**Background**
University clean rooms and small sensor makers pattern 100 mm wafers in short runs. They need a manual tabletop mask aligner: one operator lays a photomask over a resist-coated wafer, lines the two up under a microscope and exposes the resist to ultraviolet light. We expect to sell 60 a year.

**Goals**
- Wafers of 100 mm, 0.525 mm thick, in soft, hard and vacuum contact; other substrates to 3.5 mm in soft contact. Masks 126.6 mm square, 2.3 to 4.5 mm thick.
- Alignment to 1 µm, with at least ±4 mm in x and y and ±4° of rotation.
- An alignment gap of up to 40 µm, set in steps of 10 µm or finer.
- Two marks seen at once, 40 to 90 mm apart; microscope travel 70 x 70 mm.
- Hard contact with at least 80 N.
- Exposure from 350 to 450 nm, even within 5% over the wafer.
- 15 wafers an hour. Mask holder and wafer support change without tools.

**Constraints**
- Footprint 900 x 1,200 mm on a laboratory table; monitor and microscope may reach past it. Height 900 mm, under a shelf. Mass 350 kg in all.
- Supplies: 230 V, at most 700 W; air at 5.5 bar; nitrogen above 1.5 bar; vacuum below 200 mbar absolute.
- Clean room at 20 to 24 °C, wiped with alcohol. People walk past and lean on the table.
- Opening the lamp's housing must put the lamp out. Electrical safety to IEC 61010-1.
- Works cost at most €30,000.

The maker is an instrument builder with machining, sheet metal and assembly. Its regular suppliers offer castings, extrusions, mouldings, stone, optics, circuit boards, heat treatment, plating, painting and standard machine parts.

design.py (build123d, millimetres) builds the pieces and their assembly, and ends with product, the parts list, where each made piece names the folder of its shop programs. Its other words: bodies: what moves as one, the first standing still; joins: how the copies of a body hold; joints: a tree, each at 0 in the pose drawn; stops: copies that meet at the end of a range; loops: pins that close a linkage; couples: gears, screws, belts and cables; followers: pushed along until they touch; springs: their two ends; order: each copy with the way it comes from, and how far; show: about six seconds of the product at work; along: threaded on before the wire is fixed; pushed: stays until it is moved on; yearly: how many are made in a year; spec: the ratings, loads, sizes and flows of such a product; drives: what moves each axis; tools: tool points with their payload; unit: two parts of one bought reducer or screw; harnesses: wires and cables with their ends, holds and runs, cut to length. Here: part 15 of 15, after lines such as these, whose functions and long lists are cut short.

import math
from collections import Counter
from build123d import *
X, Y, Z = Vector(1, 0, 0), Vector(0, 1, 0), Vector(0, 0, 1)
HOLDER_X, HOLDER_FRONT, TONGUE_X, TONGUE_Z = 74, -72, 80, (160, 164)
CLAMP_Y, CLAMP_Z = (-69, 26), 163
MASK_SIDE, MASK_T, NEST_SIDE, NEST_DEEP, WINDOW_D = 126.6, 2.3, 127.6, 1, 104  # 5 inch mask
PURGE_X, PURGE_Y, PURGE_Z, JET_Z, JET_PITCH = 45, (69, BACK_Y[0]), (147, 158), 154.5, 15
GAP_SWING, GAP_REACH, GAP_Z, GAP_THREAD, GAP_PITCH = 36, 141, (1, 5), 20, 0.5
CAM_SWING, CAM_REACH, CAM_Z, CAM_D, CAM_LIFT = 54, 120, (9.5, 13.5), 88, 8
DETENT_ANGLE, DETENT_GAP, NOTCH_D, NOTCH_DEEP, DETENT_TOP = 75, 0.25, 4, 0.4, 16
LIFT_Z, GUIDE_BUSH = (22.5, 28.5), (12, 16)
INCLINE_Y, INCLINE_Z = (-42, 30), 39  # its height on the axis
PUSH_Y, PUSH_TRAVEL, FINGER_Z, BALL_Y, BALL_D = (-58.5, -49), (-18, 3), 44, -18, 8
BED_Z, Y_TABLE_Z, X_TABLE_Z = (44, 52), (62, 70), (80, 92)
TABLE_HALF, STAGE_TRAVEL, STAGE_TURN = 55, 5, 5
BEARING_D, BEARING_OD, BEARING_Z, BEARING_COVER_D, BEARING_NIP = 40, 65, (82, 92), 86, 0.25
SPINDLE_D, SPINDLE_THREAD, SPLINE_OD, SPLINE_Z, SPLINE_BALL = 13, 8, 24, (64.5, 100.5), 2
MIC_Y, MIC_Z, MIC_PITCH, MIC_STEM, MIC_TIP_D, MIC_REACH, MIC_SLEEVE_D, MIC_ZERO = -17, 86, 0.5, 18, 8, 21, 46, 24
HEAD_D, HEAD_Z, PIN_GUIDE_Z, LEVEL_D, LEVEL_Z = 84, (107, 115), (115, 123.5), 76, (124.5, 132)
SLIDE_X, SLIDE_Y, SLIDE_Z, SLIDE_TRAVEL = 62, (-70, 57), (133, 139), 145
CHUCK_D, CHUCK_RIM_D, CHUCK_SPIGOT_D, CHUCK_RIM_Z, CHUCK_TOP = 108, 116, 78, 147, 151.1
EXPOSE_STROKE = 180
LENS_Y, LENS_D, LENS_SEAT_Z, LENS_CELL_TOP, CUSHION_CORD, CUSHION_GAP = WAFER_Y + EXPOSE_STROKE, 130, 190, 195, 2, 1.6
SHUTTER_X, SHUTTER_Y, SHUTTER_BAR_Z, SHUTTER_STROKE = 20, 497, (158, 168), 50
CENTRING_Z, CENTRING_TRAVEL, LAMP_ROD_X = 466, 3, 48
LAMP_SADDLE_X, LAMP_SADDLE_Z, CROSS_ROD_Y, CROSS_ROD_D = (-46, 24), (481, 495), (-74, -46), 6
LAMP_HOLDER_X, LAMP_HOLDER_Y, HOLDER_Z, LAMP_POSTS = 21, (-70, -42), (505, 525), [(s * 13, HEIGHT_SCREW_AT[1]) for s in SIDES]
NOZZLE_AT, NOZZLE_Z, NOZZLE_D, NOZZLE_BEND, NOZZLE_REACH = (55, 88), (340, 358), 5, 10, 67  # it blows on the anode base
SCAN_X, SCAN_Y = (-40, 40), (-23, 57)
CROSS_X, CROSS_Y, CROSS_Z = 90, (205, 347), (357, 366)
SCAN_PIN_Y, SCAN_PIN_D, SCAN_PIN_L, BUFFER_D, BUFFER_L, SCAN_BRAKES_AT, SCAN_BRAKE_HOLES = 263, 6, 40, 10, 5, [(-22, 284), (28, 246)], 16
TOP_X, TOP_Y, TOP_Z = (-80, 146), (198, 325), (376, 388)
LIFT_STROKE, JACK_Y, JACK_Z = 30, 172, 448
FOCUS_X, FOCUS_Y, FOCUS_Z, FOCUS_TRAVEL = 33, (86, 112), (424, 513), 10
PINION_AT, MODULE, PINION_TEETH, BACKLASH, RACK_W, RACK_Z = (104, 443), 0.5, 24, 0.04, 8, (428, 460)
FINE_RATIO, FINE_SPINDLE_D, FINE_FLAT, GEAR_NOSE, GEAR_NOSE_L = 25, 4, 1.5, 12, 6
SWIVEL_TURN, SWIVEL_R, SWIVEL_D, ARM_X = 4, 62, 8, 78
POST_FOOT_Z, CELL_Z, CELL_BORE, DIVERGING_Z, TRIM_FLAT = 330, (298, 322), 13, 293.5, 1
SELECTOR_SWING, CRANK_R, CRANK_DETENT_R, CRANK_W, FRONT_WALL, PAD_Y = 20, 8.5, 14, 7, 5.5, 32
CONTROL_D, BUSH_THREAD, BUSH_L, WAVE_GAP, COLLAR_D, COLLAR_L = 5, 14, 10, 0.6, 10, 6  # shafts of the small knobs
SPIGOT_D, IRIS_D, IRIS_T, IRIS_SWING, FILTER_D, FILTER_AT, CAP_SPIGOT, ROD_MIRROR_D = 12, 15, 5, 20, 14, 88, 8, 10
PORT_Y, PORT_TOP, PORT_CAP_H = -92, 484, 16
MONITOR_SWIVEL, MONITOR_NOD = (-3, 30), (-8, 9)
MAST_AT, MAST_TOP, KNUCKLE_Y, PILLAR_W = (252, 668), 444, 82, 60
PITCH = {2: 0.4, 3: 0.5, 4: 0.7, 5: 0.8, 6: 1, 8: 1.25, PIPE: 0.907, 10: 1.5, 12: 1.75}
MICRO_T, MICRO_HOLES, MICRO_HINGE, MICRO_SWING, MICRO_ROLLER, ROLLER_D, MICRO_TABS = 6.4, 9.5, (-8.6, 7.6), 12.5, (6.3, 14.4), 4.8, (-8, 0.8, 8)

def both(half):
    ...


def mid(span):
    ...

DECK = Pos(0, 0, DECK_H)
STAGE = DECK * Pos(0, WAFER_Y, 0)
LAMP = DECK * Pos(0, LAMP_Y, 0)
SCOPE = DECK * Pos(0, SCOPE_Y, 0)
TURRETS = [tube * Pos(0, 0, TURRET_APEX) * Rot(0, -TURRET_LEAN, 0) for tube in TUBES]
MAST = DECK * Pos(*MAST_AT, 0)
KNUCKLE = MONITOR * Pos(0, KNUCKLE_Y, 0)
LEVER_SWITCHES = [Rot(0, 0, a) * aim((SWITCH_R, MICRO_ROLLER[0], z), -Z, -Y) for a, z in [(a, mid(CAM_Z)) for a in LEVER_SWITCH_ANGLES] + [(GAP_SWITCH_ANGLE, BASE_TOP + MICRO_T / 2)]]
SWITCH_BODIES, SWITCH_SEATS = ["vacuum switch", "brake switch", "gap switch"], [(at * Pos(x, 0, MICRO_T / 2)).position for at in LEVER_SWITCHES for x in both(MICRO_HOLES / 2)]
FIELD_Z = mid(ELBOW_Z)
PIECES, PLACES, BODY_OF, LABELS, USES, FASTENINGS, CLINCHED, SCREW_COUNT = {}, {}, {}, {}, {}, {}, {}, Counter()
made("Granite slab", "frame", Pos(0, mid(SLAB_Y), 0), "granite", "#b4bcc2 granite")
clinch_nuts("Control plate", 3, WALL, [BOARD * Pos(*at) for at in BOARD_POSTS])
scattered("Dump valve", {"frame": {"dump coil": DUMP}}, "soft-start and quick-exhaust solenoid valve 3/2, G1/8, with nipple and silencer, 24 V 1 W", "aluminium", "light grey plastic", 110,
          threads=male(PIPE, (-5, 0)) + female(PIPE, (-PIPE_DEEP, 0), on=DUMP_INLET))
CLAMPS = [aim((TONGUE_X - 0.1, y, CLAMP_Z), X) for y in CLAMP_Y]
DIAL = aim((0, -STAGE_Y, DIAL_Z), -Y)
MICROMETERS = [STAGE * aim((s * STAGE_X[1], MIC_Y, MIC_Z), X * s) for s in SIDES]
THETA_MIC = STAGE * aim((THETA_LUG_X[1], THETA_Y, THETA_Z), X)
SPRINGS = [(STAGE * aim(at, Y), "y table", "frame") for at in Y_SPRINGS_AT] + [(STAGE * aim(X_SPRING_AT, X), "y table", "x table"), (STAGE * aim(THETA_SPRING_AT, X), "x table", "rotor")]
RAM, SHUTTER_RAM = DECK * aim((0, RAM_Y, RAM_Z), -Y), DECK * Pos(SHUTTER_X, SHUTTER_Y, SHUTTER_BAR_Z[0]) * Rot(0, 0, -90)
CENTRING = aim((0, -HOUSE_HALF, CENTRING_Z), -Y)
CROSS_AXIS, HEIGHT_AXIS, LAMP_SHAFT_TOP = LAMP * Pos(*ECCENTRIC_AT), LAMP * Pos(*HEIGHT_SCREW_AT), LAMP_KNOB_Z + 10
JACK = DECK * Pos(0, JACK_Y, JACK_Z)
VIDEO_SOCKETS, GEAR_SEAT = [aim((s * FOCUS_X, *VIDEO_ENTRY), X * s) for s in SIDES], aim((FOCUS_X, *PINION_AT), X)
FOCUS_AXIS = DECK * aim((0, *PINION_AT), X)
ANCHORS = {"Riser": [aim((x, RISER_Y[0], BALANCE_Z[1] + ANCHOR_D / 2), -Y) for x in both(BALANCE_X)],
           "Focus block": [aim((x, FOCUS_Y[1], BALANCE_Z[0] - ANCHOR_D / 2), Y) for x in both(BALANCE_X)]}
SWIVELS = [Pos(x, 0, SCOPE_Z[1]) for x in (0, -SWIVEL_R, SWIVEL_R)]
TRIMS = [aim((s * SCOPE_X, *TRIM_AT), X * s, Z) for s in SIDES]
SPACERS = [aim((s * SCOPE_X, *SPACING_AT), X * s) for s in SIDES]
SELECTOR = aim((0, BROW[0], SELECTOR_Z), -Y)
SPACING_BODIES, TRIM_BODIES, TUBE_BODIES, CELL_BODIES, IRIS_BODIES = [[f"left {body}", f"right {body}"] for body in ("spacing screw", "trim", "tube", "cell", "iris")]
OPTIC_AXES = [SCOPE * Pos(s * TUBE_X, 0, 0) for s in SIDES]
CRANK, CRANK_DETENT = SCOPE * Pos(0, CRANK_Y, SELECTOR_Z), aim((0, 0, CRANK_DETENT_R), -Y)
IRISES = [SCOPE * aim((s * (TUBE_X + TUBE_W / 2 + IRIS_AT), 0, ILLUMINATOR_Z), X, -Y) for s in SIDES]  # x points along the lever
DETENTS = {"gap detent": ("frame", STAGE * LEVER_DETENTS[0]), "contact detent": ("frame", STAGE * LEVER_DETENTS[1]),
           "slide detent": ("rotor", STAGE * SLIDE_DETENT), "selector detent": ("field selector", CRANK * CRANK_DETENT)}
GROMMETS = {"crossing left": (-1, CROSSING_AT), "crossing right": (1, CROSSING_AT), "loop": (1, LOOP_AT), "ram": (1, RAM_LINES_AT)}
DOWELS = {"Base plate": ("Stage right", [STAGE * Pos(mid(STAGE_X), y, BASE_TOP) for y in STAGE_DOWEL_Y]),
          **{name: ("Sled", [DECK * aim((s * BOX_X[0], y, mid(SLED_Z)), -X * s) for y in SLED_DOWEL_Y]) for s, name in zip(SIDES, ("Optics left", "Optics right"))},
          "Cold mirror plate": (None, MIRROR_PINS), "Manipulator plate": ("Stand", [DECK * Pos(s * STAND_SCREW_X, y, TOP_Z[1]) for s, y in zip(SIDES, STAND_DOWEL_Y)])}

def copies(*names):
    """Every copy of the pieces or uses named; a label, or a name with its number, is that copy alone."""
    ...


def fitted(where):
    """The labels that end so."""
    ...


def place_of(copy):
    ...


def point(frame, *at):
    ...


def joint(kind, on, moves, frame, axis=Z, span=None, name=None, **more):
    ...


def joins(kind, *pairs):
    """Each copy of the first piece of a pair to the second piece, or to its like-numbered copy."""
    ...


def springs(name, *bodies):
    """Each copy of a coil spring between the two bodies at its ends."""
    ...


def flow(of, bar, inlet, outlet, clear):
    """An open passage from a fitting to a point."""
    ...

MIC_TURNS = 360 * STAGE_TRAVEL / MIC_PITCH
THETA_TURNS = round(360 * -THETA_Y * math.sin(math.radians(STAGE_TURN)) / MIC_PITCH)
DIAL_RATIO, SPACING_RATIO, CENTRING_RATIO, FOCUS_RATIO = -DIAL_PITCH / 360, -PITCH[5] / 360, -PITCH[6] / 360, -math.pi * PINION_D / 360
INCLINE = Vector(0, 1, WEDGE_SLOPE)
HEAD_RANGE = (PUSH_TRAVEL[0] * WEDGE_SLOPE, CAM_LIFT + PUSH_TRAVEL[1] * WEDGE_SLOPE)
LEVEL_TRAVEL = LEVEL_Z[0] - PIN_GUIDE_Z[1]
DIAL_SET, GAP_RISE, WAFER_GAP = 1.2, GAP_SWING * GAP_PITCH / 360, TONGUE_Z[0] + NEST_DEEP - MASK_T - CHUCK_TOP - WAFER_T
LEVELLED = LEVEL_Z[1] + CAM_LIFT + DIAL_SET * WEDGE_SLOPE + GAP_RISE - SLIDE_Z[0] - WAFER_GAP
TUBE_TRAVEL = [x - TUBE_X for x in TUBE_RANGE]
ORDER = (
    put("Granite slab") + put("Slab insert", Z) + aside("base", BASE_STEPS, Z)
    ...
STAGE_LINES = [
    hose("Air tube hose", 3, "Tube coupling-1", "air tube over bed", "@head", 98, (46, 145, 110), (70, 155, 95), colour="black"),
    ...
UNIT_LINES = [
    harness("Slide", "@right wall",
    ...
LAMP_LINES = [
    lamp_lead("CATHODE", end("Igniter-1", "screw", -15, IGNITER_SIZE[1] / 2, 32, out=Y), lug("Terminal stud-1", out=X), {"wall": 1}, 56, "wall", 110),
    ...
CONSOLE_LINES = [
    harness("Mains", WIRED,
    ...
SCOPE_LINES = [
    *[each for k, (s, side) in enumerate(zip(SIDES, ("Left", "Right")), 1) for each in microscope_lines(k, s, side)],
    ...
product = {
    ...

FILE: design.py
    "pieces": PIECES,
    "bodies": {body: [copy for copy in BODY_OF if BODY_OF[copy] == body] for body in dict.fromkeys(BODY_OF.values())},
    "joins": joins("press", *zip(copies("Guide post"), ["Base plate"] * 3 + ["Lamp saddle"] * 2), ("Tall stop", "Base plate"), ("Short stop", "Base plate"),
                   ("Separation lever", "Gap nut"), ("Tappet", "Lift plate"),
                   ("Guide bush", "Lift plate"), ("Theta pin", "Carrier"), ("Slide stop-1", "Left guide"),
                   ("Slide stop-2", "Right guide"), ("Scan stop", "Cross plate"),
                   ("Focus stop", "Focus block"), ("Focus bush", "Focus block"), ("Cam bush", "Contact cam"), ("Crank pin", "Selector crank"), ("Cross pin", "Selector crank"),
                   ("Crank stop", "Microscope body"), ("Cell pin", "Lens cell"), ("Chuck plug", "Chuck"), ("Wafer pin", "Chuck"), ("Chuck key", "Transport slide"),
                   ("Mask pin", "Mask holder"), ("Handle pin", "Slide handle"),
                   ("Tube coupling", "Air tube"), ("Lead bush, Bench pin", "Microscope body"), ("Hose bush-1", "Optics roof"), ("Hose bush-2", "Optics leg"),
                   *[(label, name) for name in ANCHORS for label in fitted(f"anchor in {name}").split(", ")],
                   *[(label, name) for name in DOWELS for label in fitted(f"dowel of {name}").split(", ")])
    + joins("press", *[(copy, sheet) for copy, (sheet, *_) in CLINCHED.items()])  # clinched: the sheet flows into an undercut and a knurl
    + joins("glue", ("Touch screen", "Touch panel"), ("Pressure display", "Pressure switch"), ("Field prism, Tube lens, Porro prism", "Prism bench"), ("Prism-3", "Head elbow"),
            ("Slide bumper", "Slide bracket"),
            *zip(copies("Diverging lens"), ("Left tube", "Right tube")), ("Focus lens", "Lens cell"), ("Relay lens, Relay mirror", "Relay tube"), ("Relay tube", "Prism stalk"),
            ("Light mirror", "Mirror cap"), ("Prism-1, Prism-2", "Prism post"), ("Swivel pad", "Swivel arm"), ("Spline nut", "Rotor sleeve"),
            ("Lead sleeve", "Manipulator plate"), ("Mask nipple", "Mask holder"), ("Slab insert", "Granite slab"),
            ("Fly eye", "Bulkhead-1"), ("Lens plate", "Bulkhead-3"), ("Scan buffer", "Scan stop"),
            *zip(copies("Ceramic bush"), ["Lamp back"] * 4 + ["Lamp floor", "Lamp socket"]), *zip(copies("Splitter cube"), ("Left tube", "Right tube", "Prism bench", "Prism bench")))
    + joins("snap", ("Pressure switch clip", "Pressure switch"), ("Main switch block", "Main switch"),
            *[(f"{label} grommet", "Left wall" if s < 0 else "Right wall") for label, (s, _) in GROMMETS.items()])
    + joins("clamp", ("Spout clamp", "Air tube"), ("Slide reed", "Slide cylinder"), ("Shutter reed", "Shutter cylinder"), ("Lift reed", "Lift cylinder"),
            *zip(copies("End stop"), ["Hat rail-1"] * 2 + ["Hat rail-2"] * 2))
    + joins("rests", ("Foot", "Granite slab"), ("Wafer", "Chuck"), *[("Levelling plate", pin) for pin in copies("Levelling pin")]),
    "joints": [
        joint("slide", "frame", "exposure unit", RAM, Z, (0, EXPOSE_STROKE), "exposure slide"),
        joint("slide", "exposure unit", "shutter", SHUTTER_RAM, Z, (0, SHUTTER_STROKE)),
        joint("hinge", "exposure unit", "centring screw", LAMP * CENTRING, Z, both(CENTRING_TRAVEL / -CENTRING_RATIO)),
        joint("slide", "exposure unit", "lamp carrier", LAMP * CENTRING, Z, both(CENTRING_TRAVEL)),
        joint("hinge", "lamp carrier", "cross shaft", CROSS_AXIS * Pos(0, 0, CENTRING_Z), holds_by=["Wave washer-5", "Lamp carrier-1"]),
        joint("slide", "lamp carrier", "lamp saddle", HEIGHT_AXIS * Pos(0, 0, mid(LAMP_SADDLE_Z)), X, both(CENTRING_TRAVEL)),
        joint("hinge", "lamp saddle", "height screw", HEIGHT_AXIS * Pos(0, 0, mid(LAMP_SADDLE_Z)), Z, both(CENTRING_TRAVEL / -SPACING_RATIO)),
        joint("slide", "lamp saddle", "lamp holder", HEIGHT_AXIS * Pos(0, 0, mid(HOLDER_Z)), Z, both(CENTRING_TRAVEL)),
        joint("slide", "exposure unit", "cross plate", DECK * Pos(0, SCAN_PIN_Y, CROSS_Z[0]), Y, SCAN_Y, "scan y", holds_by=["Y scan brake-1", "Cross plate-1"]),
        joint("slide", "cross plate", "manipulator", DECK * Pos(0, SCAN_PIN_Y, TOP_Z[0]), X, SCAN_X, "scan x", holds_by=["X scan brake-1", "Cross plate-1"]),
        joint("slide", "manipulator", "riser", JACK, Z, (0, LIFT_STROKE), "microscope lift"),
        joint("slide", "riser", "focus block", DECK * Pos(0, *PINION_AT), Z, both(FOCUS_TRAVEL), "focus"),
        joint("hinge", "focus block", "focus knob", FOCUS_AXIS, Z, both(FOCUS_TRAVEL / -FOCUS_RATIO), holds_by=["Focus shaft-1", "Focus gear-1"]),
        joint("hinge", "focus block", "fine knob", DECK * GEAR_SEAT),
        joint("hinge", "focus block", "microscope", SCOPE * SWIVELS[0], Z, both(SWIVEL_TURN), "microscope swivel", holds_by=["Swivel washer-2", "Swivel arm-1"]),
        joint("hinge", "microscope", "field selector", SCOPE * SELECTOR, Z, both(SELECTOR_SWING), holds_by=[LABELS["selector detent ball"], "Microscope body-1"]),
        joint("slide", "microscope", "prism slide", SCOPE * Pos(0, PAD_Y, FIELD_Z), X, both(CRANK_R * math.sin(math.radians(SELECTOR_SWING)))),
        *[entry for k, side in enumerate(("left", "right")) for entry in (
            joint("hinge", "microscope", f"{side} spacing screw", SCOPE * SPACERS[k], Z, sorted(v / SPACING_RATIO for v in TUBE_TRAVEL)),
            joint("slide", "microscope", f"{side} tube", SCOPE * SPACERS[k], Z, TUBE_TRAVEL),
            joint("hinge", f"{side} tube", f"{side} turret", TURRETS[k] * Pos(0, 0, -36)),
            joint("hinge", "microscope", f"{side} trim", SCOPE * TRIMS[k], holds_by=[f"Wave washer-{k + 3}", "Microscope body-1"]),
            joint("slide", f"{side} tube", f"{side} cell", OPTIC_AXES[k] * Pos(0, 0, mid(CELL_Z)), Z, (0, CONTROL_D / 2 - TRIM_FLAT)),
            joint("hinge", f"{side} tube", f"{side} iris", IRISES[k], Z, both(IRIS_SWING), holds_by=[f"Iris ring-{k + 1}", f"Iris-{k + 1}"]))],
        joint("hinge", "frame", "separation lever", STAGE, -Z, (0, GAP_SWING), holds_by=[LABELS["gap detent ball"], "Separation lever-1"]),
        joint("slide", "frame", "gap spindle", STAGE, Z, (0, GAP_RISE)),
        joint("hinge", "gap spindle", "contact lever", STAGE * Pos(0, 0, mid(CAM_Z)), -Z, (0, CAM_SWING), holds_by=[LABELS["contact detent ball"], "Contact cam-1"]),
        *[joint("hinge", "frame", body, STAGE * at * Pos(*MICRO_HINGE), -Z, (0, MICRO_SWING)) for body, at in zip(SWITCH_BODIES, LEVER_SWITCHES)],
        joint("slide", "frame", "lift plate", STAGE * Pos(0, 0, LIFT_Z[0]), Z, (0, CAM_LIFT + 0.1)),
        joint("hinge", "frame", "dial", STAGE * DIAL, -Z, sorted(v / DIAL_RATIO for v in PUSH_TRAVEL), "thickness dial"),
        joint("slide", "frame", "push nut", STAGE * DIAL, -Z, PUSH_TRAVEL),
        joint("slide", "lift plate", "wedge", STAGE * Pos(0, 0, INCLINE_Z), INCLINE.normalized(), [v * INCLINE.length for v in PUSH_TRAVEL]),
        joint("screw", "frame", "y micrometer", MICROMETERS[0], -Z, both(MIC_TURNS), pitch=MIC_PITCH),
        joint("screw", "frame", "x micrometer", MICROMETERS[1], -Z, both(MIC_TURNS), pitch=MIC_PITCH),
        joint("slide", "frame", "y table", STAGE * Pos(0, 0, Y_TABLE_Z[0]), Y, both(STAGE_TRAVEL), "stage y"),
        joint("slide", "y table", "x table", STAGE * Pos(0, 0, X_TABLE_Z[0]), X, both(STAGE_TRAVEL), "stage x"),
        joint("screw", "x table", "theta micrometer", THETA_MIC, -Z, both(THETA_TURNS), pitch=MIC_PITCH),
        joint("hinge", "x table", "rotor", STAGE * Pos(0, 0, mid(BEARING_Z)), Z, both(STAGE_TURN), "stage theta"),
        joint("slide", "rotor", "head", STAGE * Pos(0, 0, mid(SPLINE_Z)), Z, HEAD_RANGE, "stage z"),
        # The three pins give way each by itself, so the plate also tilts; the air tube carries it and the brake locks it
        joint("slide", "head", "levelling plate", STAGE * Pos(0, 0, mid(PIN_GUIDE_Z)), -Z, (0, LEVEL_TRAVEL), "levelling", holds_by="load"),
        joint("slide", "rotor", "transport slide", STAGE * Pos(0, 0, mid(SLIDE_Z)), -Y, (0, SLIDE_TRAVEL), holds_by=[LABELS["slide detent ball"], "Transport slide-1"]),
        *[joint("slide", on, body, at, -Z, (0, DETENT_GAP + NOTCH_DEEP)) for body, (on, at) in DETENTS.items()],
        joint("slide", "transport slide", "chuck", STAGE * Pos(0, 0, mid(SLIDE_Z)), Z, (0, CAM_LIFT), lifts_off=True),
        *[joint("screw", "frame", body, STAGE * at, Z, (0, 17 * 360), pitch=PITCH[5], comes_out=True) for body, at in zip(("front clamp", "rear clamp"), CLAMPS)],
        joint("slide", "frame", "mask holder", STAGE * Pos(0, 0, CLAMP_Z), -Y, (0, 140), comes_out=True, after={"front clamp": 360, "rear clamp": 360},
              holds_by=["Clamp screw-1", "Mask holder-1"]),
        joint("hinge", "frame", "main switch", PLACES["Main switch"][0], Z, (0, 90)),
        *[joint("hinge", "frame", BODY_OF[copy], at) for name in ("Dimmer knob", "Regulator knob", "Vacuum regulator knob")
          for copy, at in zip(copies(name), PLACES[name])],  # their ends of travel lie inside the units
        joint("hinge", "frame", "monitor arm", MAST * Pos(0, 0, MAST_TOP), Z, MONITOR_SWIVEL, "monitor swivel", holds_by=["Monitor arm-1", "Monitor mast-1"]),
        joint("hinge", "monitor arm", "monitor", KNUCKLE, X, MONITOR_NOD, "monitor tilt", holds_by=["Monitor hinge-1", "Monitor arm-1"]),
    ],
    "loops": [{"between": ["prism slide", "field selector"], "type": "slot", "at": point(CRANK, 0, 25, CRANK_R), "axis": list(Y), "along": list(Z)},
              {"between": ["lamp saddle", "cross shaft"], "type": "slot", "at": point(CROSS_AXIS, 0, CENTRING_TRAVEL, mid(LAMP_SADDLE_Z)), "axis": list(Z), "along": list(Y)}],
    "couples": [
        {"follows": "gap spindle", "drive": "separation lever", "ratio": GAP_PITCH / 360, "between": ["Gap spindle-1", "Gap nut-1"]},
        {"follows": "push nut", "drive": "thickness dial", "ratio": DIAL_RATIO, "between": ["Push nut-1", "Dial screw-1"]},
        {"follows": "lamp carrier", "drive": "centring screw", "ratio": CENTRING_RATIO, "between": ["Lamp carrier-1", "Centring screw-1"]},
        {"follows": "lamp holder", "drive": "height screw", "ratio": SPACING_RATIO, "between": ["Lamp holder-1", "Height screw-1"]},
        {"follows": "left tube", "drive": "left spacing screw", "ratio": SPACING_RATIO, "between": ["Left tube-1", "Spacing screw-1"]},
        {"follows": "right tube", "drive": "right spacing screw", "ratio": SPACING_RATIO, "between": ["Right tube-1", "Spacing screw-2"]},
        {"follows": "focus", "drive": "focus knob", "ratio": FOCUS_RATIO, "between": ["Focus rack-1", "Focus pinion-1"]},
        {"follows": "fine knob", "drive": "focus knob", "ratio": FINE_RATIO, "between": ["Focus spindle-1", "Focus shaft-1"], "unit": True},
    ],
    "followers": [{"joint": name, "between": pair, "toward": toward} for name, pair, toward in (
        ("lift plate", ["Tappet-1", "Contact cam-1"], -1), ("vacuum switch", ["Microswitch lever-1", "Contact cam-1"], -1), ("brake switch", ["Microswitch lever-2", "Contact cam-1"], -1),
        ("gap switch", ["Microswitch lever-3", "Separation lever-1"], -1),
        *[(body, [LABELS[f"{body} ball"], track], -1) for body, track in zip(DETENTS, copies("Separation lever", "Contact cam", "Transport slide", "Microscope body"))],
        ("left cell", [LABELS["Cell pin-1"], "Trim shaft-1"], -1), ("right cell", [LABELS["Cell pin-2"], "Trim shaft-2"], -1),
        ("stage y", ["Y anvil-1", "Micrometer thimble-1"], -1), ("stage x", ["X anvil-1", "Micrometer thimble-2"], 1), ("stage theta", ["Theta pin-1", "Theta thimble-1"], 1),
        ("stage z", ["Lift spindle-1", "Wedge-1"], -1), ("chuck", ["Chuck-1", "Levelling plate-1", "Transport slide-1"], -1))]
    + [{"joint": "wedge", "between": ["Wedge-1", "Push finger-1"], "pushed": True}],
    "stops": [{"joint": name, "at": at, "between": pair} for name, ends, pair in (
        ("exposure slide", (0, EXPOSE_STROKE), ["Slide cylinder rod-1", "Slide cylinder-1"]), ("shutter", (0, SHUTTER_STROKE), ["Shutter cylinder rod-1", "Shutter cylinder-1"]),
        ("microscope lift", (0, LIFT_STROKE), ["Lift cylinder rod-1", "Lift cylinder-1"]),
        ("scan y", SCAN_Y, ["Scan buffer-1", "Optics roof-1"]), ("scan x", SCAN_X, ["Manipulator plate-1", "Scan buffer-2"]),
        ("focus", [-FOCUS_TRAVEL], ["Focus stop-1", "Focus rack-1"]), ("focus", [FOCUS_TRAVEL], ["Focus block-1", "Riser cap-1"]),
        ("microscope swivel", both(SWIVEL_TURN), ["Swivel screw-2", "Swivel arm-1"]),
        *[("field selector", [at], ["Selector crank-1", stop]) for at, stop in zip(both(-SELECTOR_SWING), copies("Crank stop"))],
        *[(body, both(IRIS_SWING), [f"Iris lever-{k}", f"Illuminator-{k}"]) for k, body in enumerate(IRIS_BODIES, 1)],
        ("separation lever", [0], ["Separation arm-1", "Tall stop-1"]), ("separation lever", [GAP_SWING], ["Separation arm-1", "Short stop-1"]),
        ("contact lever", [0], ["Contact arm-1", "Tall stop-1"]), ("contact lever", [CAM_SWING], ["Contact arm-1", "Tall stop-2"]),
        ("levelling", [0], ["Levelling pin-1", "Pin guide-1"]), ("levelling", [LEVEL_TRAVEL], ["Levelling plate-1", "Pin guide-1"]),
        ("transport slide", [0], ["Transport slide-1", "Slide stop-1"]), ("transport slide", [SLIDE_TRAVEL], ["Slide dog-1", "Slide bumper-1"]),
        ("mask holder", [0], ["Mask holder-1", "Stage back-1"])) for at in ends],
    "springs": springs("Return spring", *[ends for _, *ends in SPRINGS]) + springs("Lift spring", *[("lift plate", "frame")] * 2)
    + springs("Pull spring", *[("levelling plate", "head")] * 3) + springs("Cell spring", *zip(CELL_BODIES, TUBE_BODIES))
    + springs("Balance spring", *[("focus block", "riser")] * 2),
    # Mains, 230 V 1 A: fused inlet, main switch, breaker C4, 24 V 5 A unit. Earth goes from the inlet to the base, and from there
    # through the earth block to the unit, its plate and the four sheets of the left console. The right console has 24 V only.
    # Lamp, 60 V 6 A from its own unit, which stands apart: lamp inlet, igniter, lamp; that unit stops if its loop opens, which runs through
    # the interlocks of both doors, both hatches, the lid and the igniter cover, the flow switch of the cooling nitrogen, the thermal cut-out,
    # and the lamp relay, whose coil (J9) drops with the main switch.
    # Its earth goes to the lamp house's back, the igniter's plate and its cover, and on through the masked joint faces of floor, front, lid, doors and hatch.
    # 24 V through the interface board's fuses: controller (J2, J3), nine valves and the dump valve (J4, J5), touch panel (J7), light sources with their
    # dimmers (J10), monitor (J11), and 12 V for the cameras (J9). Inputs: lever switches (J6), pressure switches (J7), the slide's
    # reed switches (J8), shutter reed and light sensor (J9), lift reeds, grip buttons and power button (J10).
    # Air and nitrogen enter through a filter regulator each. Air at 5.5 bar, through the dump valve: slide, shutter, microscope lift, three brakes,
    # and through a regulator the levelling head's air tube.
    # Vacuum of 200 mbar: mask, wafer, and through a regulator the chamber. Nitrogen at 0.15 bar: hard contact, purge, and 3 l/min on the anode base.
    "harnesses": STAGE_LINES + UNIT_LINES + LAMP_LINES + CONSOLE_LINES + SCOPE_LINES,
    # The cylinders' forces are those at 5.5 bar.
    "drives": [
        {"joint": "exposure slide", "by": ["Slide cylinder-1", "Slide cylinder rod-1"], "rated": 145, "peak": 172, "speed": 100, "brake": False},
        {"joint": "shutter", "by": ["Shutter cylinder-1", "Shutter cylinder rod-1"], "rated": 30, "peak": 37, "speed": 400, "brake": False},
        {"joint": "microscope lift", "by": ["Lift cylinder-1", "Lift cylinder rod-1"], "rated": 226, "peak": 270, "speed": 40, "brake": False},
    ],
    "tools": [{"on": "Chuck-1", "at": point(STAGE, 0, 0, CHUCK_TOP), "payload_kg": 0.1}, {"on": "Front lens-1", "at": point(DECK, 0, LENS_Y, LENS_SEAT_Z), "payload_kg": 0},
              {"on": "Viewing head-1", "at": point(SCOPE, 0, PORT_Y, PORT_TOP), "payload_kg": 0.5}],  # a substrate; the light; a camera
    "order": ORDER,
    "show": [
        {"move": {"transport slide": SLIDE_TRAVEL, "thickness dial": -3 / DIAL_RATIO}, "seconds": 0.6},
        {"move": {"transport slide": 0, "thickness dial": DIAL_SET / DIAL_RATIO, "separation lever": GAP_SWING, "focus knob": 5 / FOCUS_RATIO}, "seconds": 0.6},
        {"move": {"contact lever": 0.7 * CAM_SWING, "levelling": LEVELLED, "left turret": 120, "right turret": 120}, "seconds": 0.5},
        {"move": {"contact lever": CAM_SWING}, "seconds": 0.2}, {"move": {"separation lever": 0}, "seconds": 0.3},
        {"move": {"focus knob": 0, "scan x": 25, "scan y": 27, "x micrometer": 1800, "y micrometer": -1800, "theta micrometer": 1800}, "seconds": 0.9},
        {"move": {"scan x": 0, "scan y": 0, "x micrometer": 0, "y micrometer": 0, "theta micrometer": 0}, "seconds": 0.7},
        {"move": {"separation lever": GAP_SWING, "microscope lift": LIFT_STROKE}, "seconds": 0.8},
        {"move": {"exposure slide": EXPOSE_STROKE}, "seconds": 1.8}, {"move": {"shutter": SHUTTER_STROKE}, "seconds": 0.3}, {"move": {"shutter": 0}, "seconds": 0.3},
        {"move": {"exposure slide": 0}, "seconds": 1.8}, {"move": {"microscope lift": 0, "contact lever": 0}, "seconds": 0.8},
        {"move": {"levelling": 0, "separation lever": 0, "thickness dial": 0}, "seconds": 0.2},
    ],
    "spec": {"grams": 290000, "wafer": 100, "mbar": 200, "bar": 5.5, "volts": 230, "watts": 600, "range_c": [20, 24],
             "flows": [flow("air", 5.5, "air supply", point(place_of("air tap"), 0, 0, 3), 2), flow("nitrogen", 0.2, "nitrogen supply", point(place_of("nitrogen tap"), 0, 0, 3), 2),
                       flow("nitrogen", 0.2, "purge inlet", point(STAGE, 0, PURGE_Y[0] + 0.5, JET_Z), 0.8),
                       flow("nitrogen", 0.2, "nozzle inlet", point(place_of("Cooling nozzle-1"), NOZZLE_REACH - 1, 0, NOZZLE_Z[1]), 2)],
             "mates": [["Chuck-1", "wafer chuck 100", point(STAGE, 0, 0, CHUCK_TOP), [0, 0, 1]],
                       ["Mask holder-1", "mask nest 126.6", point(STAGE, 0, 0, TONGUE_Z[0] + NEST_DEEP), [0, 0, -1]]]},
}
